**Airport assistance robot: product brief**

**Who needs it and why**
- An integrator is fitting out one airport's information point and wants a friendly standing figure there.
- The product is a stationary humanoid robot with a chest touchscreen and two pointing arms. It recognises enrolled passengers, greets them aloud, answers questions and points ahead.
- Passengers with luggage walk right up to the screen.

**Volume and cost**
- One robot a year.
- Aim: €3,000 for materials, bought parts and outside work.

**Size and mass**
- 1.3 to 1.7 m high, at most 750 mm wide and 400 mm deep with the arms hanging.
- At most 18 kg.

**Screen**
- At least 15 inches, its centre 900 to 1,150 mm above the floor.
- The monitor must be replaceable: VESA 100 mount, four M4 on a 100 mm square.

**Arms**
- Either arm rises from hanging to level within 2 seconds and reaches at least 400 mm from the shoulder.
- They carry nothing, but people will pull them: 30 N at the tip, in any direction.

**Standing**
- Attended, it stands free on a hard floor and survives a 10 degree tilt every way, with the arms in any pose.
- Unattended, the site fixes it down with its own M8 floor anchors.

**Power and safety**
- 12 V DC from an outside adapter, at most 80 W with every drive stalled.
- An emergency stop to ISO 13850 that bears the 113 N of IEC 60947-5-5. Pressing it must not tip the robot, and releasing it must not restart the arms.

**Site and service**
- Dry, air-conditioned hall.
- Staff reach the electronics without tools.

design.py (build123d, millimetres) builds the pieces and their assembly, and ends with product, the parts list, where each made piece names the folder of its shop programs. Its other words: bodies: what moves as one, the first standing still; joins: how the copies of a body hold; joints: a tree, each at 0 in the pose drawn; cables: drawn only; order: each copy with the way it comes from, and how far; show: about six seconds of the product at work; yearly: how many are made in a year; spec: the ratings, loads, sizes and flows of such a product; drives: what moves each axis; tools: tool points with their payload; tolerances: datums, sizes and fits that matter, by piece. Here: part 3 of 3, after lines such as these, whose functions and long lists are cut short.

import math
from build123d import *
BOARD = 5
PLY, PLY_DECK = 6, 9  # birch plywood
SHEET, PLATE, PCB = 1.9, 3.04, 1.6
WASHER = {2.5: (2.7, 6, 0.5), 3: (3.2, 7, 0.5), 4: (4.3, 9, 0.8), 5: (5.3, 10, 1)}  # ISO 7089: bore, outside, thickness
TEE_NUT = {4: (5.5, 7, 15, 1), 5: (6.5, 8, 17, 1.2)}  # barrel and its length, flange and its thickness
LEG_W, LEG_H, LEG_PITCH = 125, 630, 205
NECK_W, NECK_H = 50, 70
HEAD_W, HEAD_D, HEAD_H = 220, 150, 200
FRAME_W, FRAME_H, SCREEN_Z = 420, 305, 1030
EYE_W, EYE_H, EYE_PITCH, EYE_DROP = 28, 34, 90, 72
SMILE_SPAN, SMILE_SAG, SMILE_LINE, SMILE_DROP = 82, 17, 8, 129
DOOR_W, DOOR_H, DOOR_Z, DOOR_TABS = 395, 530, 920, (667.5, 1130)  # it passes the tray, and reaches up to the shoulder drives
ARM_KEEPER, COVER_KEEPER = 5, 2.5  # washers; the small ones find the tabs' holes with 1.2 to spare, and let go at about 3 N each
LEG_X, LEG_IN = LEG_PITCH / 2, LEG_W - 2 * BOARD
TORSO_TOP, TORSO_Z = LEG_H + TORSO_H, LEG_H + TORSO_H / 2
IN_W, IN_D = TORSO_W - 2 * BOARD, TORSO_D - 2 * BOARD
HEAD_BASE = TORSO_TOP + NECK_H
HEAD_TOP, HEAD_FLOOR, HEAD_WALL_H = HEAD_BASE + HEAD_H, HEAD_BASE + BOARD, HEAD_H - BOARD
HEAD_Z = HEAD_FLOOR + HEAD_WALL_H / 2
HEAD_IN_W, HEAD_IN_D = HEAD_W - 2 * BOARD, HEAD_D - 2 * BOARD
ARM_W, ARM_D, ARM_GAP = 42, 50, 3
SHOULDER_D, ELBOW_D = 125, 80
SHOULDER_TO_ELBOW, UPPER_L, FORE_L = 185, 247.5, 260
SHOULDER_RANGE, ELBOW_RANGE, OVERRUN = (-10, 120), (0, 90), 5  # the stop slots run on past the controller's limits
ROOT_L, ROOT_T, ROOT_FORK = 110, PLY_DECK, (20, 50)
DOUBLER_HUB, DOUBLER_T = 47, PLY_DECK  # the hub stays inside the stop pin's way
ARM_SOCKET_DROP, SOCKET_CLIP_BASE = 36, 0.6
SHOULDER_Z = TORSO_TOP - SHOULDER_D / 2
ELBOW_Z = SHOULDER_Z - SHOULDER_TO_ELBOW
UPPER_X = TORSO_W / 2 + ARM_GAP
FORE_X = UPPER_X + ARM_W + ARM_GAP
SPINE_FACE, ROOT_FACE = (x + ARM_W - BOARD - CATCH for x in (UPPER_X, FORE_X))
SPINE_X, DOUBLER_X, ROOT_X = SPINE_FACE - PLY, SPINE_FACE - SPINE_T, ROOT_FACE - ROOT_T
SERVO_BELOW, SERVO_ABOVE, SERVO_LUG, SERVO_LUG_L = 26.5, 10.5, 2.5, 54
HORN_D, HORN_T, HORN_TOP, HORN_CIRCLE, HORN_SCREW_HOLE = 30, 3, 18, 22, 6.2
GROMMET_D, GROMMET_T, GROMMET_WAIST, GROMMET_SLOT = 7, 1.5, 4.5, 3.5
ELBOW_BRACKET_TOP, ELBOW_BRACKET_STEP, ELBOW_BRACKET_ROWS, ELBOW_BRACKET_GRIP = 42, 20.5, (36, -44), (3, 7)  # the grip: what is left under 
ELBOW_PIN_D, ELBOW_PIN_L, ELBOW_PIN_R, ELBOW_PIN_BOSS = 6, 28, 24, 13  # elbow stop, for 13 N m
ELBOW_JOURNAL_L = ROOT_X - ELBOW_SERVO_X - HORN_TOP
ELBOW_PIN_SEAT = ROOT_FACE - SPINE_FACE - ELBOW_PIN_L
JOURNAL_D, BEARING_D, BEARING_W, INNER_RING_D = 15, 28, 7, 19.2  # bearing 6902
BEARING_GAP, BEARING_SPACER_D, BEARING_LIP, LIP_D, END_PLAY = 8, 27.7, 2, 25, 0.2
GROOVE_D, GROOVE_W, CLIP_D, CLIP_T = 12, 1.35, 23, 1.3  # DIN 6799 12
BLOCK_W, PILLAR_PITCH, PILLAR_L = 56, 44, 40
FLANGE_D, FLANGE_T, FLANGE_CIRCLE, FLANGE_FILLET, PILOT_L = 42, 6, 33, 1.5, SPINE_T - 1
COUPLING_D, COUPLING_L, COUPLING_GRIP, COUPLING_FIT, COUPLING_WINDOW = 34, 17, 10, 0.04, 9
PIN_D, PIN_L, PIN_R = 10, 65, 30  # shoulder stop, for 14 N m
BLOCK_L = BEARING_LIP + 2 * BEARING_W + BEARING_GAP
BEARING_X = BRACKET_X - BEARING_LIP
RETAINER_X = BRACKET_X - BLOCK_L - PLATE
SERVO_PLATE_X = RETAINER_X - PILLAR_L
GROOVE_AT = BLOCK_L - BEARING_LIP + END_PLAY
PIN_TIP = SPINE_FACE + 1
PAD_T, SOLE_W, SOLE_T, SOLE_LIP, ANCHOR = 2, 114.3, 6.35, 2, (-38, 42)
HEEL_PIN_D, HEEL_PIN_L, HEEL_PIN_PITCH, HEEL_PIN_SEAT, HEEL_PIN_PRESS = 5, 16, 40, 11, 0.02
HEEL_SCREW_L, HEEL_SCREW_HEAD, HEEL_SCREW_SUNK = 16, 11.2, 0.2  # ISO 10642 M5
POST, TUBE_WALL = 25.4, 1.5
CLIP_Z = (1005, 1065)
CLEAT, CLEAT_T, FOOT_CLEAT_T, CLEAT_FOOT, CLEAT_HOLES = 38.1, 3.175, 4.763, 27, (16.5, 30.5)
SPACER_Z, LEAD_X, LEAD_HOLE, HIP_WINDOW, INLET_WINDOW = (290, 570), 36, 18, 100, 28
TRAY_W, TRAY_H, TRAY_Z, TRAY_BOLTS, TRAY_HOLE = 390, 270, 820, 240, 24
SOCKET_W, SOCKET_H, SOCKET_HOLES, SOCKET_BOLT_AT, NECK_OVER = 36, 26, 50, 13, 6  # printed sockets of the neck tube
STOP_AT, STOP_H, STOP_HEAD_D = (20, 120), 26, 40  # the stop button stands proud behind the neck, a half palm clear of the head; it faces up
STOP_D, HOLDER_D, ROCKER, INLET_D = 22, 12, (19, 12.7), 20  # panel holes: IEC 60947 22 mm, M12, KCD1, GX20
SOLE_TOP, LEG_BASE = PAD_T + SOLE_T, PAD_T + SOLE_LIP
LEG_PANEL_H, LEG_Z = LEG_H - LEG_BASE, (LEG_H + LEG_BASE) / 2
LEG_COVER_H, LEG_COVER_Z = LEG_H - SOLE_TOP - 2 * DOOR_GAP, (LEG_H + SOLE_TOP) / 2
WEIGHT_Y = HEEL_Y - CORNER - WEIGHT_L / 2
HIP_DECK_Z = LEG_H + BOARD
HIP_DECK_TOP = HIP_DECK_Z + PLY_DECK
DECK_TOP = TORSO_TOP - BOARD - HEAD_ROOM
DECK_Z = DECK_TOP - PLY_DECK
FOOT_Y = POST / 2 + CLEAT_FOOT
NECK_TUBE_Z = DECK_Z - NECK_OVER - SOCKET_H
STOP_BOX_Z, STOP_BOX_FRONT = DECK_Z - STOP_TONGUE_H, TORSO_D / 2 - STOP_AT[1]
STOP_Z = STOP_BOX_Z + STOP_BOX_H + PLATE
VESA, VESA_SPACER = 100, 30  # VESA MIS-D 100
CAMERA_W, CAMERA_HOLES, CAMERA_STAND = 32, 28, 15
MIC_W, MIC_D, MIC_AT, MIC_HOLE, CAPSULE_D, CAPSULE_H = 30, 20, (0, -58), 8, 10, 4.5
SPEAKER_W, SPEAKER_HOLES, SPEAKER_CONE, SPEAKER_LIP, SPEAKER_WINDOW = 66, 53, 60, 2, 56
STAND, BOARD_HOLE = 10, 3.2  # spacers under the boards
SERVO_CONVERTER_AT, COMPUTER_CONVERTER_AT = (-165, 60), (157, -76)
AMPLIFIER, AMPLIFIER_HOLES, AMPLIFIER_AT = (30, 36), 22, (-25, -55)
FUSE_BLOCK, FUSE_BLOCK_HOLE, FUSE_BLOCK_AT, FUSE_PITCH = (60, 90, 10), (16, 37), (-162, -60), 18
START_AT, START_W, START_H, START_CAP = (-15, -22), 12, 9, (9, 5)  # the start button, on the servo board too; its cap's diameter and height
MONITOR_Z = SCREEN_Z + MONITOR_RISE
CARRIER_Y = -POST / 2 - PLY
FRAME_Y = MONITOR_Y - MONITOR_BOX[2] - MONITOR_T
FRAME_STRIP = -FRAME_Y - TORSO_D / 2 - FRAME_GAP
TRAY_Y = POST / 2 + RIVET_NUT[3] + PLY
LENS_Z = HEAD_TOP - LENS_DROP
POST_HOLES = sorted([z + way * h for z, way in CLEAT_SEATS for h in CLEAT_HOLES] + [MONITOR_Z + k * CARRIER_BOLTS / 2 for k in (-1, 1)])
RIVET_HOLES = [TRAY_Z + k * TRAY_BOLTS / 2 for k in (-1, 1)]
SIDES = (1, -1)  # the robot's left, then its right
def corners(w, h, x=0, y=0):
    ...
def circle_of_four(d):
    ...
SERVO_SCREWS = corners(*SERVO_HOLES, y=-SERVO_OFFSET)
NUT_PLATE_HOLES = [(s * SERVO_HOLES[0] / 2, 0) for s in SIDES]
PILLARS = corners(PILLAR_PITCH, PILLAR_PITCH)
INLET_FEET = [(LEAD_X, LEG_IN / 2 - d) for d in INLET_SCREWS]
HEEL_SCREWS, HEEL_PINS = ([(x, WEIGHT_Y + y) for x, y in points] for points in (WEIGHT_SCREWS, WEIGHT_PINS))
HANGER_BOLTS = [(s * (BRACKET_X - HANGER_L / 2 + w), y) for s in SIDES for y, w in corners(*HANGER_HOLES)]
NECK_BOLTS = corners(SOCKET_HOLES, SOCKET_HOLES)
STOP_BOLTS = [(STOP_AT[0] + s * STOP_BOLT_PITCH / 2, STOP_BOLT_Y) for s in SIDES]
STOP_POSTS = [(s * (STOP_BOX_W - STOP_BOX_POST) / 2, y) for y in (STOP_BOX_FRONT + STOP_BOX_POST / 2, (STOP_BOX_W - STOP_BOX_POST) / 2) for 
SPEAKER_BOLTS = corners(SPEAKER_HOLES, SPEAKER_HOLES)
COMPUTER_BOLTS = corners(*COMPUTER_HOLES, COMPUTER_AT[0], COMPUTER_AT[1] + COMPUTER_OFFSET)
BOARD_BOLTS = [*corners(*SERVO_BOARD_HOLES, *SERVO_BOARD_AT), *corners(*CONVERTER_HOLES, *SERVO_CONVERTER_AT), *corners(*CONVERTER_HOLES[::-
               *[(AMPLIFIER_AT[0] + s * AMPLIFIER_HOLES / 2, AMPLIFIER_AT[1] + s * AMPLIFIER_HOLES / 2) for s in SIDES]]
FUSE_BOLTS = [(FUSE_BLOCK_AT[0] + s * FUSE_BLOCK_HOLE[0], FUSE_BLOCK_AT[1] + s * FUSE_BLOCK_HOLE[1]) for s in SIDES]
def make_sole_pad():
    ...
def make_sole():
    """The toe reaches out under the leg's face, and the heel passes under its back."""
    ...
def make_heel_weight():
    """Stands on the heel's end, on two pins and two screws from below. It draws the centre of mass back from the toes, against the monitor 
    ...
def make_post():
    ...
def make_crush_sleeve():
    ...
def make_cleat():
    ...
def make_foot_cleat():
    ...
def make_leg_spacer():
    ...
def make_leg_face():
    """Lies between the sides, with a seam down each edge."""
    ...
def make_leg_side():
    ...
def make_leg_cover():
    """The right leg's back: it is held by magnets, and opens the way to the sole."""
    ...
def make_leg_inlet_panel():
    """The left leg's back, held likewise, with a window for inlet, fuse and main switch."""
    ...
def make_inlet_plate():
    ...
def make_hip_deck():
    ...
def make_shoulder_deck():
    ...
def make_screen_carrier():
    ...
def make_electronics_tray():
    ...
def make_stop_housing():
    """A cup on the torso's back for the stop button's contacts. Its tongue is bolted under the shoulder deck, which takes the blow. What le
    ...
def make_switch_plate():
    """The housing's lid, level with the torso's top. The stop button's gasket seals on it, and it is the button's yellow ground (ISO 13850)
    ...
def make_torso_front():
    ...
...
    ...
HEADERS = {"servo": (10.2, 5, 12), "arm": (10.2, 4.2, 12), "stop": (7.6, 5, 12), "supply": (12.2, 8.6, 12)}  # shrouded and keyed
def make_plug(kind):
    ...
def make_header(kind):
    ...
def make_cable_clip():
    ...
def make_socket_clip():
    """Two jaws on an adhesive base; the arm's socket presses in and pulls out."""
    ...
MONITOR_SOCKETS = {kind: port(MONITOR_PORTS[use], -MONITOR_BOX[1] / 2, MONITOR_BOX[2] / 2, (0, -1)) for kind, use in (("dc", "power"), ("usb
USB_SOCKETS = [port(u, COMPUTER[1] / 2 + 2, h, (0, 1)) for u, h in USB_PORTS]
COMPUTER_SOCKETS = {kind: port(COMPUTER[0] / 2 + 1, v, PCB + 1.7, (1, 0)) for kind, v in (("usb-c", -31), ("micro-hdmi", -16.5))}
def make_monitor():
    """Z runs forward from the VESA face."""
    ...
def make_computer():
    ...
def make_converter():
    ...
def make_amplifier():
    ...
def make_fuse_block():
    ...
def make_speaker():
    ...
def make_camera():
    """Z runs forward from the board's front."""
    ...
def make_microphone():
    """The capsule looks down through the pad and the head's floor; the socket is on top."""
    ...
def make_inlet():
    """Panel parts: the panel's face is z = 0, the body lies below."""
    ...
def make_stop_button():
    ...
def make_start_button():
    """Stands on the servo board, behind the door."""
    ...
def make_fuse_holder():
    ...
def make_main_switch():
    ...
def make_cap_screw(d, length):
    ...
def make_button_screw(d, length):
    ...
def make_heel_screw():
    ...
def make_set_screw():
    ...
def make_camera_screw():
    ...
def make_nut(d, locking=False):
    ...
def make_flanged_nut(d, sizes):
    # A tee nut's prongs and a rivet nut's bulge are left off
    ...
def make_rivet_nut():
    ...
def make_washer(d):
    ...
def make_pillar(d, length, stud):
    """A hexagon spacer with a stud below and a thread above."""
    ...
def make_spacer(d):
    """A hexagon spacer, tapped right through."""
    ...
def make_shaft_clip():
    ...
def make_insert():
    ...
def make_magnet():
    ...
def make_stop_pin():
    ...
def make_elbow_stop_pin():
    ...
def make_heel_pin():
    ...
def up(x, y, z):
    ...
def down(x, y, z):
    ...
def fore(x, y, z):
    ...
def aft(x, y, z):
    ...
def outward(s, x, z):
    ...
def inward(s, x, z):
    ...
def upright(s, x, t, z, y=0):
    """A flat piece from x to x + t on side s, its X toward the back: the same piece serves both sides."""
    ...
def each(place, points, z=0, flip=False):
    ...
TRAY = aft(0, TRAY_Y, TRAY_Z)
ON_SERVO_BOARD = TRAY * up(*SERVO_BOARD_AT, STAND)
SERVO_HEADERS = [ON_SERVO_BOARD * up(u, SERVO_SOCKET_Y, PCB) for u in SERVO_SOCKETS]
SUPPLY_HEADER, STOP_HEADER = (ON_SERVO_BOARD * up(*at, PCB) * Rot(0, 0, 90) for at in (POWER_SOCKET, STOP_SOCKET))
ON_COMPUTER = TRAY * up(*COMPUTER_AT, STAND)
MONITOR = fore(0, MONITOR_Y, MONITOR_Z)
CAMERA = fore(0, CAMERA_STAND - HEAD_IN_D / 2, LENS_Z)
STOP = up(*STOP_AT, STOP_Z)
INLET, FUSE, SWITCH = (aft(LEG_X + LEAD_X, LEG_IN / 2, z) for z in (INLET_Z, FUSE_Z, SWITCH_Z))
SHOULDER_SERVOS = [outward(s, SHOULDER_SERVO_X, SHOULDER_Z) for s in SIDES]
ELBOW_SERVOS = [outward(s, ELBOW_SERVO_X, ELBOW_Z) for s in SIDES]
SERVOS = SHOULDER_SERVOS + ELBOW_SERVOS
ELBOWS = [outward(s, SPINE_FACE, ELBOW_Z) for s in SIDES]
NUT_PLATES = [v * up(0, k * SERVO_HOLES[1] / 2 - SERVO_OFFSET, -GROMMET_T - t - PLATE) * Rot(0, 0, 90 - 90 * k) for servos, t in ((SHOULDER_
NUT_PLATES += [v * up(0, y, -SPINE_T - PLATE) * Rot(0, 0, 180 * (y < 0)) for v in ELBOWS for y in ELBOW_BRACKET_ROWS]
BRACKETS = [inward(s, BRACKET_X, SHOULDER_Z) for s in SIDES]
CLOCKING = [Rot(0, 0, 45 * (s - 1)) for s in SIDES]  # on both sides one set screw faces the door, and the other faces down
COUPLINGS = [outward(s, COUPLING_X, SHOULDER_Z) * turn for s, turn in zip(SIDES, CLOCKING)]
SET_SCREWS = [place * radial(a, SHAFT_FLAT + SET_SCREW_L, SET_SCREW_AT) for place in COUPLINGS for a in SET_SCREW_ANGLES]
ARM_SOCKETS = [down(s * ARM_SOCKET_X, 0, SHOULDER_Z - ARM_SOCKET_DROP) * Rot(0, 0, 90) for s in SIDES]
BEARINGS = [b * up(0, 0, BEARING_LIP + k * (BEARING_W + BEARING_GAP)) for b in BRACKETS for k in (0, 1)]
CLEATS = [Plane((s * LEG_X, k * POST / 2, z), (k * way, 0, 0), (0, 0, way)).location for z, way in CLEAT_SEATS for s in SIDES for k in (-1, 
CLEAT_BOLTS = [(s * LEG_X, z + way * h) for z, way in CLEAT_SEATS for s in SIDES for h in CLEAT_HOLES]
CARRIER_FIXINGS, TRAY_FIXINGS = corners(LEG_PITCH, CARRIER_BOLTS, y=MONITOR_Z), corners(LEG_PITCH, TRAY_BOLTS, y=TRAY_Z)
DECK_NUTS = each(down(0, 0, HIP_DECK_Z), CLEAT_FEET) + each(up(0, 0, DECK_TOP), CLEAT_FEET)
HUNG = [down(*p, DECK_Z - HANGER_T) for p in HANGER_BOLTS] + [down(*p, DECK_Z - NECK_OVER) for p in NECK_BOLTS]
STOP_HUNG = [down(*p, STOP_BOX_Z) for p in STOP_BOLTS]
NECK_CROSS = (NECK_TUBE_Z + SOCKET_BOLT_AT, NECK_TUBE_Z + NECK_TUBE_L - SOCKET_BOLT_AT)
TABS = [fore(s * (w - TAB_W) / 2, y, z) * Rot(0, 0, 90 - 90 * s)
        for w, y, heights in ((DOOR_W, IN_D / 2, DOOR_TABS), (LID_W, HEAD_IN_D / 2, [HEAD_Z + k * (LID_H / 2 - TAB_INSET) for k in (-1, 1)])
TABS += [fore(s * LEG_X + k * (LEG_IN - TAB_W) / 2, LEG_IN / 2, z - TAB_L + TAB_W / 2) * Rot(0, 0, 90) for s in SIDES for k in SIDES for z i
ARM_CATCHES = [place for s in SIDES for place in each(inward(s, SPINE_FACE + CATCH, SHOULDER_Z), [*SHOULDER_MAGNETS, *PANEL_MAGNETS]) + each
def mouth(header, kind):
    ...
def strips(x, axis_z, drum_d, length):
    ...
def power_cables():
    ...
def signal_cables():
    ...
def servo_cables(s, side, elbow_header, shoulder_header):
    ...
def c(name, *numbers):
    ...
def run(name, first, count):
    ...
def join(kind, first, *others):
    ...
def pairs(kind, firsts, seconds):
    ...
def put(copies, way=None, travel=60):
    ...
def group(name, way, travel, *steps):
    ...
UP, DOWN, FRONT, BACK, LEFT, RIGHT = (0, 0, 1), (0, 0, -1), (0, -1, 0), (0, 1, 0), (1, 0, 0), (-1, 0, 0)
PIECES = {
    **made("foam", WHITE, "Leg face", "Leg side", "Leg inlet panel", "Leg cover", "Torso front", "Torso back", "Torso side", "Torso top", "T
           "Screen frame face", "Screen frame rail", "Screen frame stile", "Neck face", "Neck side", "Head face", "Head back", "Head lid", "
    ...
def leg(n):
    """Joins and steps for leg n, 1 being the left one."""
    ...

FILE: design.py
def arm(n):
    """Bodies, joins, and the steps for the shoulder drive and for the arm, of side n."""
    out, inn = (LEFT, RIGHT) if n == 1 else (RIGHT, LEFT)
    one = lambda name, k=0: c(name, n + k)
    two = lambda name, k=0: run(name, 2 * (n + k) - 1, 2)
    four = lambda name, k=0: run(name, 4 * (n + k) - 3, 4)
    side = "left" if n == 1 else "right"
    magnets, keepers = run("Magnet", len(TABS) + 9 * n - 8, 9), run("Magnet keeper", 9 * n - 8, 9)  # three each for shoulder cap, panel and elbow cap
    nut_plates = two("Servo nut plate", 2) + two("Servo nut plate", 4)
    upper = [*(copy for name in ("Shoulder servo output", "Servo horn", "Horn screw", "Shoulder coupling", "Shoulder shaft", "Shaft clip", "Arm spine", "Spine doubler", "Spine clamp plate", "Elbow servo", "Elbow bracket",
                                 "Elbow stop pin", "Arm socket", "Socket clip", "Upper arm inner panel", "Upper arm outer panel", "Shoulder rim", "Shoulder cap", "Arm end") for copy in one(name)),
             *two("Set screw"), *two("Bearing inner ring"), *two("Upper arm strip"), *four("Coupling screw"), *four("Spine screw"), *four("Elbow bracket screw"), *four("Elbow servo screw"), *four("Servo grommet", 2),
             *nut_plates, *one("Servo plug", 4), *magnets[:6], *keepers[:6]]
    lower = [*(copy for name in ("Elbow servo output", "Elbow journal", "Forearm root plate", "Forearm inner panel", "Forearm outer panel", "Elbow rim", "Elbow cap") for copy in one(name)),
             *one("Servo horn", 2), *one("Horn screw", 2), *one("Arm end", 2), *two("Forearm strip"), *four("Root screw"), *four("Root washer"), *magnets[6:], *keepers[6:]]
    joins = [*join("press", one("Shoulder bracket"), four("Bracket insert")),  # melted in with a hot tip
             *join("press", one("Arm socket"), one("Servo plug", 4)),  # plugged
             *join("clamp", one("Socket clip"), one("Arm socket")),
             *join("glue", one("Shoulder bracket"), one("Stop pin")), *join("glue", one("Elbow bracket"), one("Elbow stop pin")),
             *join("glue", one("Arm spine"), one("Spine doubler"), magnets[:6], one("Socket clip")),
             *join("glue", one("Spine doubler"), nut_plates),  # the nut plates stay when the servo comes out
             *pairs("magnet", magnets, keepers), *join("glue", one("Shoulder cap"), keepers[:3]), *join("glue", one("Upper arm outer panel"), keepers[3:6]), *join("glue", one("Elbow cap"), keepers[6:]),
             *join("glue", one("Shoulder rim"), one("Arm spine"), one("Upper arm inner panel")), *join("glue", one("Arm end"), one("Arm spine"), one("Spine doubler"), one("Upper arm inner panel"), two("Upper arm strip")),
             *join("glue", one("Forearm root plate"), magnets[6:]), *join("glue", one("Elbow rim"), one("Forearm root plate"), one("Forearm inner panel")),
             *join("glue", one("Arm end", 2), one("Forearm inner panel"), one("Forearm outer panel"), two("Forearm strip"))]
    for upper_edge, lower_edge in zip(two("Upper arm strip"), two("Forearm strip")):
        joins += join("glue", [upper_edge], one("Arm spine"), one("Spine doubler"), one("Upper arm inner panel"))
        joins += join("glue", [lower_edge], one("Forearm root plate"), one("Forearm inner panel"), one("Forearm outer panel"))

    def servo(joint, grommets):
        return group(f"{side} {joint.lower()} servo", out, 60, put(one(f"{joint} servo") + one(f"{joint} servo output")), put(grommets[:2], DOWN, 10), put(grommets[2:], UP, 10))

    # The bearings are a light push fit: lip, spacer and retainer locate the outer rings, shoulder and clip the shaft.
    # The extension lead is threaded plug first through shaft and coupling. The coupling centres the servo, so the pillar screws are tightened last; the grommets take up what is left.
    rings = [[a, b] for a, b in zip(two("Bearing outer ring"), two("Bearing inner ring"))]
    set_screws = two("Set screw")[::1 if n == 1 else -1]
    drive = group(f"{side} shoulder", DOWN, 80,
                  put(one("Shoulder bracket")), put(four("Bracket insert"), inn), put(one("Stop pin"), out), put(rings[0], inn), put(one("Bearing spacer"), inn), put(rings[1], inn),
                  put(one("Shoulder shaft"), out), put(one("Shaft clip"), DOWN, 40), put(one("Bearing retainer"), inn), put(four("Servo pillar"), inn),
                  *group(f"{side} shoulder motor", inn, 70,
                         put(one("Servo plate")), *servo("Shoulder", four("Servo grommet")), put(two("Servo nut plate"), inn), put(four("Servo screw"), out),
                         put(one("Servo horn"), out), put(one("Horn screw"), out), put(one("Shoulder coupling"), out), put(four("Coupling screw"), out)),
                  put(set_screws[:1], BACK), put(set_screws[1:], DOWN), put(four("Pillar screw"), inn))
    # Spine and doubler are glued up in a press, lined up by their screw holes. The elbow servo goes in plug first, with its lead in the notch.
    # The elbow bracket is centred by the journal on the horn before its screws are tightened.
    limb = [*group(f"{side} upper arm", out, 70,
                   put(one("Arm spine")), put(one("Spine doubler"), inn), put(magnets[:6] + one("Socket clip"), out), put(nut_plates, inn),
                   *servo("Elbow", four("Servo grommet", 2)), put(four("Elbow servo screw"), out),
                   put(one("Elbow bracket"), out), put(one("Servo horn", 2), out), put(one("Horn screw", 2), out), put(one("Elbow stop pin"), out), put(one("Elbow journal"), out), put(four("Elbow bracket screw"), out),
                   put(two("Upper arm strip")[:1], FRONT), put(two("Upper arm strip")[1:], BACK), put(one("Upper arm inner panel"), inn),
                   put(one("Arm end"), DOWN), put(one("Shoulder rim"), out)),
            put(one("Spine clamp plate"), out), put(four("Spine screw"), out), put(one("Arm socket"), out), put(one("Servo plug", 4), DOWN, 10),
            *group(f"{side} arm cover", out, 50, put(one("Upper arm outer panel")), put(keepers[3:6], inn)),
            *group(f"{side} shoulder cap", out, 40, put(one("Shoulder cap")), put(keepers[:3], inn)),
            *group(f"{side} forearm", out, 60,
                   put(one("Forearm root plate")), put(magnets[6:], out), put(two("Forearm strip")[:1], FRONT), put(two("Forearm strip")[1:], BACK),
                   put(one("Forearm inner panel"), inn), put(one("Forearm outer panel"), out), put(one("Arm end", 2), DOWN), put(one("Elbow rim"), out)),
            put(four("Root washer"), out), put(four("Root screw"), out), *group(f"{side} elbow cap", out, 40, put(one("Elbow cap")), put(keepers[6:], inn))]
    return {f"{side} upper arm": upper, f"{side} forearm": lower}, joins, drive, limb


LEGS, ARMS = [leg(n) for n in (1, 2)], [arm(n) for n in (1, 2)]
DECKS = c("Hip deck") + c("Shoulder deck")
TORSO_RING, HEAD_RING = c("Torso side", 1, 2) + c("Torso top") + c("Torso bottom"), c("Head side", 1, 2) + c("Head top") + c("Head floor")
FRAME_RING, NECK = c("Screen frame rail", 1, 2) + c("Screen frame stile", 1, 2), c("Neck face", 1, 2) + c("Neck side", 1, 2)
MONITOR_PLUGS, COMPUTER_PLUGS = c("Monitor power plug") + c("Touch plug") + c("HDMI plug"), c("Computer power plug") + c("Micro HDMI plug")
BOARD_SOCKETS, BOARD_PLUGS = (run(f"Servo {half}", 1, 4) + c(f"Supply {half}") + c(f"Stop loop {half}") for half in ("socket", "plug"))

JOINS = [
    *LEGS[0][0], *LEGS[1][0], *ARMS[0][1], *ARMS[1][1],
    *join("glue", c("Hip deck"), c("Torso bottom")),
    *join("press", c("Hip deck"), run("Deck nut", 1, 4)), *join("press", c("Shoulder deck"), run("Deck nut", 5, 4), run("Hanger nut", 1, 14)),
    *join("press", c("Stop housing"), run("Housing insert", 1, 4)),  # melted in with a hot tip
    *join("glue", c("Stop housing"), c("Torso back")),  # a bead of silicone seals the seam
    *join("glue", c("Torso front"), TORSO_RING, DECKS), *join("glue", c("Torso back"), TORSO_RING, DECKS, run("Magnet tab", 1, 4)),
    *(j for n in (1, 2) for j in join("glue", c("Torso side", n), TORSO_RING[2:], DECKS) + join("glue", c("Head side", n), HEAD_RING[2:]) + join("glue", c("Neck side", n), NECK[:2])),
    *join("glue", c("Torso top"), NECK),
    *join("glue", c("Screen frame face"), FRAME_RING, c("Touch monitor")),  # on the monitor by adhesive tape
    *join("glue", c("Head floor"), c("Head plate"), c("Microphone pad")), *join("glue", c("Microphone pad"), c("Microphone")),
    *join("glue", c("Head face"), HEAD_RING, c("Eye", 1, 2), c("Smile"), c("Camera bracket")), *join("glue", c("Head back"), HEAD_RING, run("Magnet tab", 5, 4)),
    *pairs("glue", run("Magnet tab", 1, len(TABS)), run("Magnet", 1, len(TABS))), *pairs("magnet", run("Magnet", 1, len(TABS)), run("Cover keeper", 1, len(TABS))),
    *join("glue", c("Door"), run("Cover keeper", 1, 4)), *join("glue", c("Head lid"), run("Cover keeper", 5, 4)),
    *join("solder", c("Servo board"), BOARD_SOCKETS, c("Start button")), *join("snap", c("Inlet plate"), c("Main switch")),
    # Plugs are held by their contact springs and pull out by hand
    *pairs("press", BOARD_SOCKETS, BOARD_PLUGS), *join("press", c("Touch monitor"), MONITOR_PLUGS), *join("press", c("Computer"), COMPUTER_PLUGS, run("USB plug", 1, 4)),
]

ORDER = [
    put(c("Sole", 1, 2)), *LEGS[0][1], *LEGS[1][1],
    *group("hip", UP, 650,
           put(c("Hip deck")), put(run("Deck nut", 1, 4), DOWN), put(run("Cleat", 1, 4), UP), put(run("Deck bolt", 1, 4), UP),
           put(c("Speaker"), UP), put(run("Speaker screw", 1, 4), DOWN), put(run("Speaker nut", 1, 4), UP), put(c("Torso bottom"), DOWN)),
    put(run("Cleat bolt", 1, 4), BACK), put(run("Cleat nut", 5, 4), FRONT), put(run("Tray nut", 1, 4) + run("Cable clip", 1, 4), BACK),
    put(c("Screen carrier"), FRONT), put(run("Post washer", 1, 4), FRONT), put(run("Post bolt", 1, 4), FRONT), put(run("Post nut", 1, 4), BACK),
    *group("shoulders", UP, 110,
           put(c("Shoulder deck")), put(run("Deck nut", 5, 4) + run("Hanger nut", 1, 14), UP), put(run("Cleat", 5, 4), DOWN), put(run("Deck bolt", 5, 4), DOWN),
           *group("neck post", DOWN, 150, put(c("Neck flange")), put(c("Neck tube"), UP), put(c("Neck washer", 1), LEFT), put(c("Neck washer", 2), RIGHT), put(c("Neck bolt", 1), LEFT), put(c("Neck nut", 1), RIGHT)),
           *ARMS[0][2], *ARMS[1][2],
           put(run("Hanger washer", 1, 12), DOWN, 100), put(run("Hanger bolt", 1, 12), DOWN, 100)),
    put(run("Cleat bolt", 5, 4), BACK), put(run("Cleat nut", 9, 4), FRONT),
    put(c("Torso side", 1), LEFT), put(c("Torso side", 2), RIGHT), put(c("Torso top"), UP, 130), put(c("Torso front"), FRONT),
    *group("back", BACK, 60, put(c("Torso back")), put(run("Magnet tab", 1, 4), FRONT), put(run("Magnet", 1, 4), FRONT)),
    # The stop button is fixed to its plate and wired on the bench; its lead goes through the housing plug first.
    *group("stop", BACK, 60, put(c("Stop housing")), put(run("Housing insert", 1, 4), UP),
           *group("stop button", UP, 50, put(c("Switch plate")), put(c("Emergency stop button"), UP), put(c("Stop button nut"), DOWN)), put(run("Switch plate screw", 1, 4), UP)),
    put(run("Hanger washer", 13, 2), DOWN), put(run("Stop housing bolt", 1, 2), DOWN),
    *group("monitor", FRONT, 110, put(c("Touch monitor")), put(run("Monitor spacer", 1, 4), BACK),
           *group("screen frame", FRONT, 40, put(c("Screen frame face")), put(FRAME_RING[:2], BACK), put(FRAME_RING[2:], BACK))),
    # The monitor is plugged in plain sight through the door. The tray follows by the same way, and comes out again with its four screws.
    put(run("Monitor washer", 1, 4), BACK), put(run("Monitor screw", 1, 4), BACK), put(MONITOR_PLUGS, DOWN, 15),
    *group("electronics", BACK, 90,
           put(c("Electronics tray")), put(run("Board spacer", 1, 14) + run("Computer spacer", 1, 4), BACK), put(run("Spacer screw", 1, 14) + run("Computer spacer screw", 1, 4), FRONT),
           *group("servo board", BACK, 40, put(c("Servo board")), put(BOARD_SOCKETS + c("Start button"), BACK)),
           put(c("Computer") + c("Servo converter") + c("Computer converter") + c("Amplifier") + c("Fuse block"), BACK),
           put(run("Board screw", 1, 14) + run("Computer screw", 1, 4) + run("Fuse block screw", 1, 2), BACK), put(run("Fuse block nut", 1, 2), FRONT)),
    put(run("Post washer", 5, 4), BACK), put(run("Tray screw", 1, 4), BACK), put(run("USB plug", 1, 4), UP, 15), put(COMPUTER_PLUGS, RIGHT, 12), put(BOARD_PLUGS, BACK, 12),
    put(NECK[2:], UP, 130), put(NECK[:1], FRONT), put(NECK[1:2], BACK),
    put(c("Head floor"), UP), put(c("Head plate"), UP), put(c("Neck washer", 3), LEFT), put(c("Neck washer", 4), RIGHT), put(c("Neck bolt", 2), LEFT), put(c("Neck nut", 2), RIGHT),
    put(c("Microphone pad"), UP), put(c("Microphone"), UP),
    put(c("Head side", 1), LEFT), put(c("Head side", 2), RIGHT), put(c("Head top"), UP),
    *group("face", FRONT, 60, put(c("Head face")), put(c("Camera bracket"), BACK), put(c("Camera"), BACK), put(run("Camera screw", 1, 4), BACK), put(c("Eye", 1, 2) + c("Smile"), FRONT)),
    *group("head back", BACK, 60, put(c("Head back")), put(run("Magnet tab", 5, 4), FRONT), put(run("Magnet", 5, 4), FRONT)),
    *ARMS[0][3], *ARMS[1][3],
    *(step for k, cover in ((3, "Leg inlet panel"), (4, "Leg cover"), (2, "Head lid"), (1, "Door"))
      for step in group(f"cover {k}", BACK, 40, put(c(cover)), put(run("Cover keeper", 4 * k - 3, 4), FRONT))),
]
NAMED_SIDES = tuple(zip((1, 2), SIDES, ("left", "right")))


if __name__ == "__main__":
    leg_face, leg_side, leg_spacer, sole, sole_pad, post = make_leg_face(), make_leg_side(), make_leg_spacer(), make_sole(), make_sole_pad(), make_post()
    foot_cleat, deck_cleat = make_foot_cleat(), make_cleat()
    servo_case, servo_output, servo_horn, converter = make_servo_case(), make_servo_output(), make_servo_horn(), make_converter()
    bearing_inner, bearing_outer, insert, magnet, magnet_tab = make_bearing_inner(), make_bearing_outer(), make_insert(), make_magnet(), make_magnet_tab()
    m3x6, m3x8, m3x10, m3x16, m3x20, m3x25, m3x30 = (make_button_screw(3, length) for length in (6, 8, 10, 16, 20, 25, 30))
    m4x12, m4x16, m4x25 = (make_button_screw(4, length) for length in (12, 16, 25))
    m2x6, m2x10, m5x20 = make_button_screw(2.5, 6), make_button_screw(2.5, 10), make_button_screw(5, 20)
    m4x35, m4x45, m5x12, m5x40, m5x45 = make_cap_screw(4, 35), make_cap_screw(4, 45), make_cap_screw(5, 12), make_cap_screw(5, 40), make_cap_screw(5, 45)
    m5x8, m5x10, heel_weight, heel_screw, heel_pin = make_cap_screw(5, 8), make_cap_screw(5, 10), make_heel_weight(), make_heel_screw(), make_heel_pin()
    nut3, lock3, lock4, lock5 = make_nut(3), make_nut(3, True), make_nut(4, True), make_nut(5, True)
    tee4, tee5, rivet_nut, grommet = make_flanged_nut(4, TEE_NUT[4]), make_flanged_nut(5, TEE_NUT[5]), make_rivet_nut(), make_servo_grommet()
    washer3, washer4, washer5, arm_keeper, cover_keeper = (make_washer(d) for d in (3, 4, 5, ARM_KEEPER, COVER_KEEPER))
    camera_screw, usb_plug = make_camera_screw(), make_plug("usb")
    pillar, monitor_spacer, board_spacer, computer_spacer = make_pillar(3, PILLAR_L, 8), make_pillar(4, VESA_SPACER, 6), make_spacer(3), make_spacer(2.5)
    upper_strip, forearm_strip, arm_end = make_upper_arm_strip(), make_forearm_strip(), make_arm_end()
    sleeve, clip, nut_plate, servo_socket, servo_plug = make_crush_sleeve(), make_cable_clip(), make_servo_nut_plate(), make_header("servo"), make_plug("servo")
    w3, w4, w5 = (WASHER[d][2] for d in (3, 4, 5))

    assembly = Compound(children=[
        *[up(s * LEG_X, 0, PAD_T) * sole for s in SIDES],  # Sole
        *[up(s * LEG_X, 0, 0) * sole_pad for s in SIDES],  # Sole pad
        *[up(s * LEG_X, WEIGHT_Y, SOLE_TOP) * heel_weight for s in SIDES],  # Heel weight
        *[down(s * LEG_X + x, y, SOLE_TOP + HEEL_PIN_SEAT) * heel_pin for s in SIDES for x, y in HEEL_PINS],  # Heel pin
        *[down(s * LEG_X + x, y, PAD_T + HEEL_SCREW_SUNK) * heel_screw for s in SIDES for x, y in HEEL_SCREWS],  # Heel screw, nylon patch
        *[up(s * LEG_X, 0, SOLE_TOP) * post for s in SIDES],  # Post
        *[aft(s * LEG_X, -POST / 2, z) * sleeve for s in SIDES for z in POST_HOLES],  # Crush sleeve
        *[aft(s * LEG_X, POST / 2, z) * clip for s in SIDES for z in CLIP_Z],  # Cable clip
        *[place * foot_cleat for place in CLEATS[:4]],  # Foot cleat
        *[up(s * LEG_X, k * FOOT_Y, SOLE_TOP + FOOT_CLEAT_T) * m5x10 for s in SIDES for k in (-1, 1)],  # Sole screw, nylon patch
        *[aft(x, POST / 2 + FOOT_CLEAT_T, z) * m5x45 for x, z in CLEAT_BOLTS[:4]],  # Foot bolt
        *[fore(x, -POST / 2 - FOOT_CLEAT_T, z) * lock5 for x, z in CLEAT_BOLTS[:4]],  # Cleat nut
        *[place * deck_cleat for place in CLEATS[4:]],  # Cleat
        *[aft(x, POST / 2 + CLEAT_T, z) * m5x40 for x, z in CLEAT_BOLTS[4:]],  # Cleat bolt
        *[fore(x, -POST / 2 - CLEAT_T, z) * lock5 for x, z in CLEAT_BOLTS[4:]],  # Cleat nut
        *[up(s * LEG_X, 0, z) * leg_spacer for s in SIDES for z in SPACER_Z],  # Leg spacer
        *[upright(k, LEG_IN / 2 + k * s * LEG_X, BOARD, LEG_Z, -BOARD / 2) * leg_side for s in SIDES for k in SIDES],  # Leg side
        *[fore(s * LEG_X, -LEG_IN / 2, LEG_Z) * leg_face for s in SIDES],  # Leg face
        aft(-LEG_X, LEG_IN / 2, LEG_COVER_Z) * make_leg_cover(),  # Leg cover-1
        aft(LEG_X, LEG_IN / 2, LEG_COVER_Z) * make_leg_inlet_panel(),  # Leg inlet panel-1
        up(LEG_X + LEAD_X, LEG_IN / 2, SOLE_TOP) * Rot(0, 0, 180) * make_inlet_plate(),  # Inlet plate-1
        *[up(LEG_X + x, y, SOLE_TOP + SHEET) * m5x8 for x, y in INLET_FEET],  # Inlet plate screw, nylon patch
        INLET * make_inlet(),  # Power inlet-1
        INLET * down(0, 0, -SHEET) * make_nut(INLET_D),  # Inlet nut-1
        FUSE * make_fuse_holder(),  # Fuse holder-1
        FUSE * down(0, 0, -SHEET) * make_nut(HOLDER_D),  # Fuse holder nut-1
        SWITCH * make_main_switch(),  # Main switch-1

        up(0, 0, HIP_DECK_Z) * make_hip_deck(),  # Hip deck-1
        up(0, 0, DECK_Z) * make_shoulder_deck(),  # Shoulder deck-1
        *[place * tee5 for place in DECK_NUTS],  # Deck nut
        *[place * down(0, 0, -PLY_DECK - CLEAT_T) * m5x12 for place in DECK_NUTS],  # Deck bolt, nylon patch
        *[up(*p, DECK_TOP) * tee4 for p in HANGER_BOLTS + NECK_BOLTS + STOP_BOLTS],  # Hanger nut
        *[place * washer4 for place in HUNG + STOP_HUNG],  # Hanger washer
        *[place * up(0, 0, w4) * m4x16 for place in HUNG],  # Hanger bolt, nylon patch
        up(0, 0, HIP_DECK_TOP) * make_speaker(),  # Speaker-1
        *[down(*p, HIP_DECK_Z) * m3x16 for p in SPEAKER_BOLTS],  # Speaker screw
        *[up(*p, HIP_DECK_TOP + SPEAKER_LIP) * lock3 for p in SPEAKER_BOLTS],  # Speaker nut

        fore(0, -POST / 2, MONITOR_Z) * make_screen_carrier(),  # Screen carrier-1
        aft(0, TRAY_Y - PLY, TRAY_Z) * make_electronics_tray(),  # Electronics tray-1
        *[fore(x, CARRIER_Y, z) * washer5 for x, z in CARRIER_FIXINGS],  # Post washer
        *[aft(x, TRAY_Y, z) * washer5 for x, z in TRAY_FIXINGS],  # Post washer
        *[fore(x, CARRIER_Y - w5, z) * m5x40 for x, z in CARRIER_FIXINGS],  # Post bolt
        *[aft(x, TRAY_Y + w5, z) * m5x20 for x, z in TRAY_FIXINGS],  # Tray screw, nylon patch
        *[aft(x, POST / 2, z) * lock5 for x, z in CARRIER_FIXINGS],  # Post nut
        *[aft(s * LEG_X, POST / 2, z) * rivet_nut for s in SIDES for z in RIVET_HOLES],  # Tray nut
        MONITOR * make_monitor(),  # Touch monitor-1
        *[place * monitor_spacer for place in each(MONITOR, corners(VESA, VESA), flip=True)],  # Monitor spacer
        *[place * washer4 for place in each(MONITOR, corners(VESA, VESA), -VESA_SPACER - PLY, True)],  # Monitor washer
        *[place * m4x12 for place in each(MONITOR, corners(VESA, VESA), -VESA_SPACER - PLY - w4, True)],  # Monitor screw, nylon patch
        MONITOR * MONITOR_SOCKETS["dc"] * make_plug("dc"),  # Monitor power plug-1
        MONITOR * MONITOR_SOCKETS["usb-b"] * make_plug("usb-b"),  # Touch plug-1
        MONITOR * MONITOR_SOCKETS["hdmi"] * make_plug("hdmi"),  # HDMI plug-1

        ON_SERVO_BOARD * make_servo_board(),  # Servo board-1
        *[place * servo_socket for place in SERVO_HEADERS],  # Servo socket
        *[mouth(place, "servo") * servo_plug for place in SERVO_HEADERS],  # Servo plug
        SUPPLY_HEADER * make_header("supply"),  # Supply socket-1
        mouth(SUPPLY_HEADER, "supply") * make_plug("supply"),  # Supply plug-1
        STOP_HEADER * make_header("stop"),  # Stop loop socket-1
        mouth(STOP_HEADER, "stop") * make_plug("stop"),  # Stop loop plug-1
        ON_SERVO_BOARD * up(*START_AT, PCB) * make_start_button(),  # Start button-1
        ON_COMPUTER * make_computer(),  # Computer-1
        TRAY * up(*SERVO_CONVERTER_AT, STAND) * converter,  # Servo converter-1
        TRAY * up(*COMPUTER_CONVERTER_AT, STAND) * Rot(0, 0, 90) * converter,  # Computer converter-1
        TRAY * up(*AMPLIFIER_AT, STAND) * make_amplifier(),  # Amplifier-1
        TRAY * up(*FUSE_BLOCK_AT, 0) * make_fuse_block(),  # Fuse block-1
        *[place * board_spacer for place in each(TRAY, BOARD_BOLTS)],  # Board spacer
        *[place * m3x10 for place in each(TRAY, BOARD_BOLTS, -PLY, True)],  # Spacer screw, nylon patch
        *[place * m3x6 for place in each(TRAY, BOARD_BOLTS, STAND + PCB)],  # Board screw
        *[place * m3x20 for place in each(TRAY, FUSE_BOLTS, FUSE_BLOCK[2])],  # Fuse block screw, nylon patch
        *[place * nut3 for place in each(TRAY, FUSE_BOLTS, -PLY, True)],  # Fuse block nut
        *[place * computer_spacer for place in each(TRAY, COMPUTER_BOLTS)],  # Computer spacer
        *[place * m2x10 for place in each(TRAY, COMPUTER_BOLTS, -PLY, True)],  # Computer spacer screw, nylon patch
        *[place * m2x6 for place in each(TRAY, COMPUTER_BOLTS, STAND + PCB)],  # Computer screw
        *[ON_COMPUTER * place * usb_plug for place in USB_SOCKETS],  # USB plug
        ON_COMPUTER * COMPUTER_SOCKETS["usb-c"] * make_plug("usb-c"),  # Computer power plug-1
        ON_COMPUTER * COMPUTER_SOCKETS["micro-hdmi"] * make_plug("micro-hdmi"),  # Micro HDMI plug-1
        up(*STOP_AT, STOP_BOX_Z) * make_stop_housing(),  # Stop housing-1
        *[place * up(0, 0, w4) * m4x35 for place in STOP_HUNG],  # Stop housing bolt, nylon patch
        *[place * insert for place in each(STOP, STOP_POSTS, -PLATE)],  # Housing insert
        STOP * up(0, 0, -PLATE) * make_switch_plate(),  # Switch plate-1
        *[place * m3x8 for place in each(STOP, STOP_POSTS)],  # Switch plate screw
        STOP * make_stop_button(),  # Emergency stop button-1
        STOP * down(0, 0, -PLATE) * make_nut(STOP_D),  # Stop button nut-1

        *[place * make_shoulder_bracket() for place in BRACKETS],  # Shoulder bracket
        *[place * insert for b in BRACKETS for place in each(b, PILLARS, BLOCK_L)],  # Bracket insert
        *[place * bearing_outer for place in BEARINGS],  # Bearing outer ring
        *[place * bearing_inner for place in BEARINGS],  # Bearing inner ring
        *[b * up(0, 0, BEARING_LIP + BEARING_W) * make_bearing_spacer() for b in BRACKETS],  # Bearing spacer
        *[upright(s, RETAINER_X, PLATE, SHOULDER_Z) * make_bearing_retainer() for s in SIDES],  # Bearing retainer
        *[place * pillar for b in BRACKETS for place in each(b, PILLARS, BLOCK_L + PLATE)],  # Servo pillar
        *[inward(s, SERVO_PLATE_X, SHOULDER_Z) * make_servo_plate() for s in SIDES],  # Servo plate
        *[place * m3x8 for v in SHOULDER_SERVOS for place in each(v, PILLARS, -GROMMET_T - SHEET, True)],  # Pillar screw, nylon patch
        *[place * servo_case for place in SHOULDER_SERVOS],  # Shoulder servo
        *[place * servo_output for place in SHOULDER_SERVOS],  # Shoulder servo output
        *[place * servo_case for place in ELBOW_SERVOS],  # Elbow servo
        *[place * servo_output for place in ELBOW_SERVOS],  # Elbow servo output
        *[place * grommet for v in SERVOS for place in each(v, SERVO_SCREWS)],  # Servo grommet
        *[place * m3x16 for v in SHOULDER_SERVOS for place in each(v, SERVO_SCREWS, SERVO_LUG + GROMMET_T)],  # Servo screw, nylon patch
        *[place * m3x25 for v in ELBOW_SERVOS for place in each(v, SERVO_SCREWS, SERVO_LUG + GROMMET_T)],  # Elbow servo screw, nylon patch
        *[place * nut_plate for place in NUT_PLATES],  # Servo nut plate
        *[place * servo_horn for place in SERVOS],  # Servo horn
        *[place * up(0, 0, HORN_TOP) * m3x6 for place in SERVOS],  # Horn screw, nylon patch
        *[place * make_shoulder_coupling() for place in COUPLINGS],  # Shoulder coupling
        *[place * m3x20 for hub in COUPLINGS for place in each(hub, circle_of_four(HORN_CIRCLE), COUPLING_L)],  # Coupling screw, nylon patch
        *[place * make_set_screw() for place in SET_SCREWS],  # Set screw, nylon patch
        *[inward(s, PIN_TIP, SHOULDER_Z + PIN_R) * make_stop_pin() for s in SIDES],  # Stop pin
        *[outward(s, BEARING_X, SHOULDER_Z) * turn * make_shoulder_shaft() for s, turn in zip(SIDES, CLOCKING)],  # Shoulder shaft
        *[inward(s, BEARING_X - GROOVE_AT - GROOVE_W + CLIP_T, SHOULDER_Z) * Rot(0, 0, 90) * make_shaft_clip() for s in SIDES],  # Shaft clip

        *[upright(s, SPINE_X, PLY, SHOULDER_Z) * make_arm_spine() for s in SIDES],  # Arm spine
        *[upright(s, DOUBLER_X, DOUBLER_T, SHOULDER_Z) * make_spine_doubler() for s in SIDES],  # Spine doubler
        *[outward(s, SPINE_FACE, SHOULDER_Z) * make_spine_clamp_plate() for s in SIDES],  # Spine clamp plate
        *[place * m4x25 for s in SIDES for place in each(outward(s, SPINE_FACE + SHEET, SHOULDER_Z), circle_of_four(FLANGE_CIRCLE))],  # Spine screw, nylon patch

        *[place * make_elbow_bracket() for place in ELBOWS],  # Elbow bracket
        *[v * up(x, y, grip) * m3x25 for v in ELBOWS for y, grip in zip(ELBOW_BRACKET_ROWS, ELBOW_BRACKET_GRIP) for x, _ in NUT_PLATE_HOLES],  # Elbow bracket screw, nylon patch
        *[v * up(0, ELBOW_PIN_R, ELBOW_PIN_SEAT) * make_elbow_stop_pin() for v in ELBOWS],  # Elbow stop pin
        *[v * up(0, 0, HORN_TOP) * make_elbow_journal() for v in ELBOW_SERVOS],  # Elbow journal
        *[outward(s, SPINE_FACE, SHOULDER_Z - ARM_SOCKET_DROP - HEADERS["arm"][2] / 2) * make_socket_clip() for s in SIDES],  # Socket clip
        *[place * make_header("arm") for place in ARM_SOCKETS],  # Arm socket
        *[mouth(place, "arm") * servo_plug for place in ARM_SOCKETS],  # Servo plug
        *[outward(s, UPPER_X, SHOULDER_Z) * make_upper_arm_inner_panel() for s in SIDES],  # Upper arm inner panel
        *[outward(s, UPPER_X + ARM_W - BOARD, SHOULDER_Z) * make_upper_arm_outer_panel() for s in SIDES],  # Upper arm outer panel
        *[place * upper_strip for place in strips(UPPER_X, SHOULDER_Z, SHOULDER_D, UPPER_L)],  # Upper arm strip
        *[outward(s, UPPER_X, SHOULDER_Z) * make_shoulder_rim() for s in SIDES],  # Shoulder rim
        *[outward(s, UPPER_X + ARM_W - BOARD, SHOULDER_Z) * make_shoulder_cap() for s in SIDES],  # Shoulder cap
        *[up(s * (UPPER_X + ARM_W / 2), 0, SHOULDER_Z - UPPER_L) * arm_end for s in SIDES],  # Arm end
        *[upright(s, ROOT_X, ROOT_T, ELBOW_Z) * make_forearm_root_plate() for s in SIDES],  # Forearm root plate
        *[place * washer3 for s in SIDES for place in each(outward(s, ROOT_FACE, ELBOW_Z), circle_of_four(HORN_CIRCLE))],  # Root washer
        *[place * m3x30 for s in SIDES for place in each(outward(s, ROOT_FACE + w3, ELBOW_Z), circle_of_four(HORN_CIRCLE))],  # Root screw, nylon patch
        *[upright(s, FORE_X, BOARD, ELBOW_Z) * make_forearm_inner_panel() for s in SIDES],  # Forearm inner panel
        *[outward(s, FORE_X + ARM_W - BOARD, ELBOW_Z) * make_forearm_outer_panel() for s in SIDES],  # Forearm outer panel
        *[place * forearm_strip for place in strips(FORE_X, ELBOW_Z, ELBOW_D, FORE_L)],  # Forearm strip
        *[outward(s, FORE_X, ELBOW_Z) * make_elbow_rim() for s in SIDES],  # Elbow rim
        *[outward(s, FORE_X + ARM_W - BOARD, ELBOW_Z) * make_elbow_cap() for s in SIDES],  # Elbow cap
        *[up(s * (FORE_X + ARM_W / 2), 0, ELBOW_Z - FORE_L) * arm_end for s in SIDES],  # Arm end

        up(0, 0, LEG_H) * make_torso_bottom(),  # Torso bottom-1
        up(0, 0, TORSO_TOP - BOARD) * make_torso_top(),  # Torso top-1
        *[outward(s, IN_W / 2, TORSO_Z) * make_torso_side() for s in SIDES],  # Torso side
        fore(0, -IN_D / 2, TORSO_Z) * make_torso_front(),  # Torso front-1
        aft(0, IN_D / 2, TORSO_Z) * make_torso_back(),  # Torso back-1
        aft(0, IN_D / 2, DOOR_Z) * make_door(),  # Door-1
        *[up(0, FRAME_Y + FRAME_STRIP / 2, SCREEN_Z + k * (FRAME_H - BOARD) / 2 - BOARD / 2) * make_screen_frame_rail() for k in (-1, 1)],  # Screen frame rail
        *[upright(s, FRAME_W / 2 - BOARD, BOARD, SCREEN_Z, FRAME_Y + FRAME_STRIP / 2) * make_screen_frame_stile() for s in SIDES],  # Screen frame stile
        fore(0, FRAME_Y, SCREEN_Z) * make_screen_frame_face(),  # Screen frame face-1
        *[place * magnet_tab for place in TABS],  # Magnet tab
        *[place * up(0, 0, WASHER[d][2]) * magnet for places, d in ((TABS, COVER_KEEPER), (ARM_CATCHES, ARM_KEEPER)) for place in places],  # Magnet
        *[place * cover_keeper for place in TABS],  # Cover keeper
        *[place * arm_keeper for place in ARM_CATCHES],  # Magnet keeper

        down(0, 0, DECK_Z) * make_neck_flange(),  # Neck flange-1
        up(0, 0, NECK_TUBE_Z) * make_neck_tube(),  # Neck tube-1
        *[outward(s, SOCKET_W / 2, z) * washer4 for z in NECK_CROSS for s in SIDES],  # Neck washer
        *[outward(1, SOCKET_W / 2 + w4, z) * m4x45 for z in NECK_CROSS],  # Neck bolt
        *[outward(-1, SOCKET_W / 2 + w4, z) * lock4 for z in NECK_CROSS],  # Neck nut
        *[face(0, k * (NECK_W / 2 - BOARD), TORSO_TOP + NECK_H / 2) * make_neck_face() for face, k in ((fore, -1), (aft, 1))],  # Neck face
        *[outward(s, NECK_W / 2 - BOARD, TORSO_TOP + NECK_H / 2) * make_neck_side() for s in SIDES],  # Neck side
        up(0, 0, HEAD_BASE) * make_head_floor(),  # Head floor-1
        up(0, 0, HEAD_FLOOR) * make_head_plate(),  # Head plate-1
        up(0, 0, HEAD_TOP - BOARD) * make_head_top(),  # Head top-1
        *[outward(s, HEAD_IN_W / 2, HEAD_Z) * make_head_side() for s in SIDES],  # Head side
        fore(0, -HEAD_IN_D / 2, HEAD_Z) * make_head_face(),  # Head face-1
        aft(0, HEAD_IN_D / 2, HEAD_Z) * make_head_back(),  # Head back-1
        aft(0, HEAD_IN_D / 2, HEAD_Z) * make_head_lid(),  # Head lid-1
        *[fore(s * EYE_PITCH / 2, -HEAD_D / 2, HEAD_TOP - EYE_DROP) * make_eye() for s in SIDES],  # Eye
        fore(0, -HEAD_D / 2, HEAD_TOP - SMILE_DROP) * make_smile(),  # Smile-1
        aft(0, -HEAD_IN_D / 2, LENS_Z) * make_camera_bracket(),  # Camera bracket-1
        CAMERA * make_camera(),  # Camera-1
        *[place * camera_screw for place in each(CAMERA, corners(CAMERA_HOLES, CAMERA_HOLES), -PCB, True)],  # Camera screw
        up(*MIC_AT, HEAD_FLOOR) * make_microphone_pad(),  # Microphone pad-1
        up(*MIC_AT, HEAD_FLOOR + BOARD) * make_microphone(),  # Microphone-1
    ])

product = {
    "name": "Airport assistance service robot",
    "yearly": 1,
    "pieces": PIECES,
    "bodies": {"frame": c("Sole", 1, 2), **ARMS[0][0], **ARMS[1][0]},
    "joins": JOINS,
    "joints": [joint for n, s, side in NAMED_SIDES for joint in (
        {"name": f"{side} shoulder", "type": "hinge", "on": "frame", "moves": f"{side} upper arm", "at": [s * BEARING_X, 0, SHOULDER_Z], "axis": [-1, 0, 0], "range": list(SHOULDER_RANGE)},
        {"name": f"{side} elbow", "type": "hinge", "on": f"{side} upper arm", "moves": f"{side} forearm", "at": [s * (ROOT_X - ELBOW_JOURNAL_L / 2), 0, ELBOW_Z], "axis": [-1, 0, 0], "range": list(ELBOW_RANGE)})],
    # Rated is a third of the servo's stall torque; the speeds are the controller's limits.
    "drives": [drive for n, s, side in NAMED_SIDES for drive in (
        {"joint": f"{side} shoulder", "by": c("Shoulder servo", n) + c("Shoulder servo output", n), "rated": 0.65, "peak": 2.0, "speed": 60, "brake": False},
        {"joint": f"{side} elbow", "by": c("Elbow servo", n) + c("Elbow servo output", n), "rated": 0.33, "peak": 1.0, "speed": 90, "brake": False})],
    "tools": [{"on": f"Arm end-{n + 2}", "at": [s * (FORE_X + ARM_W / 2), 0, ELBOW_Z - FORE_L], "payload_kg": 0} for n, s, side in NAMED_SIDES],  # the arms only point
    # 12 V 10 A: outside adapter, power inlet, 10 A fuse holder and main switch at the ankle, fuse block with its return bus.
    #   2 A branch: touch monitor, 1.2 A.   3 A branch: computer converter, 1.4 A.   7.5 A branch: servo converter, 4 A at stall.
    # 5 V 8 A, computer converter: computer, 3 A, which feeds camera, microphone and touch panel over USB and the amplifier over its I2S ribbon; the amplifier drives the speaker.
    # 6 V 8 A, servo converter: servo board J1, 10 A fuse, relay K1, then for each servo a three-core lead (ground, supply, two-way data) and a 2.6 A resettable fuse against a short in it:
    #   J3 left elbow and J6 right elbow, 1.4 A each at stall; J4 left shoulder and J5 right shoulder, 2.2 A each. No brakes, no fan.
    # Pins: J1 1 plus (red), 2 ground (black). J3 to J6 and the arm sockets 1 ground (brown), 2 supply (red), 3 data (orange).
    # Blocked arm: each servo drops its torque by itself after 2 s of overload or at 70 C; the controller polls position, current and temperature, and opens K1 if one stays over its rating.
    # Stop: the normally closed button on J2 lies in the relay's coil circuit and cuts all four servos; the board's controller reads it, and takes commands from the computer over USB.
    # Start: K1 has two normally open contacts. One feeds the servos; the other lies in series with K1's own coil, the stop button and the controller's switch, and the start button bridges it.
    #   So K1 stays open after a stop, a cut-out or a power cut until the start button is pressed.
    "cables": [*power_cables(), *signal_cables(), *servo_cables(1, "left", *SERVO_HEADERS[:2]), *servo_cables(-1, "right", *SERVO_HEADERS[:1:-1])],
    "order": ORDER,
    "show": [{"move": {"right shoulder": 85, "right elbow": 85}, "seconds": 1.5}, {"move": {"right elbow": 45}, "seconds": 0.5}, {"move": {"right elbow": 85}, "seconds": 0.5},
             {"move": {"right shoulder": 20, "right elbow": 20, "left shoulder": 45, "left elbow": 70}, "seconds": 1.2},
             {"move": {"right shoulder": 0, "right elbow": 0, "left shoulder": 95, "left elbow": 0}, "seconds": 1.0}, {"move": {"left shoulder": 95}, "seconds": 0.5}, {"move": {"left shoulder": 0}, "seconds": 1.6}],
    "tolerances": {"Shoulder shaft": {"features": [{"at": [0, JOURNAL_D / 2, -BEARING_W / 2], "size": "h6"}]}},
    # It stands free on its weighted heels, and is rated for a tilt of 10 degrees every way, with the arms in any pose.
    # A shove at the shoulders or a pull on an arm still tips it: among passengers, attended or not, it must be anchored through the holes in its soles.
    # The arms are rated for 30 N at the tip in any direction. Sideways that makes 12 MPa at most in spine and doubler and 14 MPa in the root plate, of about 45 that birch plywood bears along its face grain.
    # The stop button is rated for the 113 N of IEC 60947-5-5, and stands over the heels.
    "spec": {"grams": 14700, "size": [635, None, 1500], "volts": 12, "watts": 80, "mates": [["Screen carrier-1", "VESA 100"]],
             "loads": [{"on": "Emergency stop button-1", "newtons": 113, "way": list(DOWN), "at": [*STOP_AT, STOP_Z + STOP_H]},
                       {"on": "Forearm root plate-1", "newtons": 30, "way": list(LEFT), "at": [FORE_X + ARM_W / 2, 0, ELBOW_Z - FORE_L]}]},
}
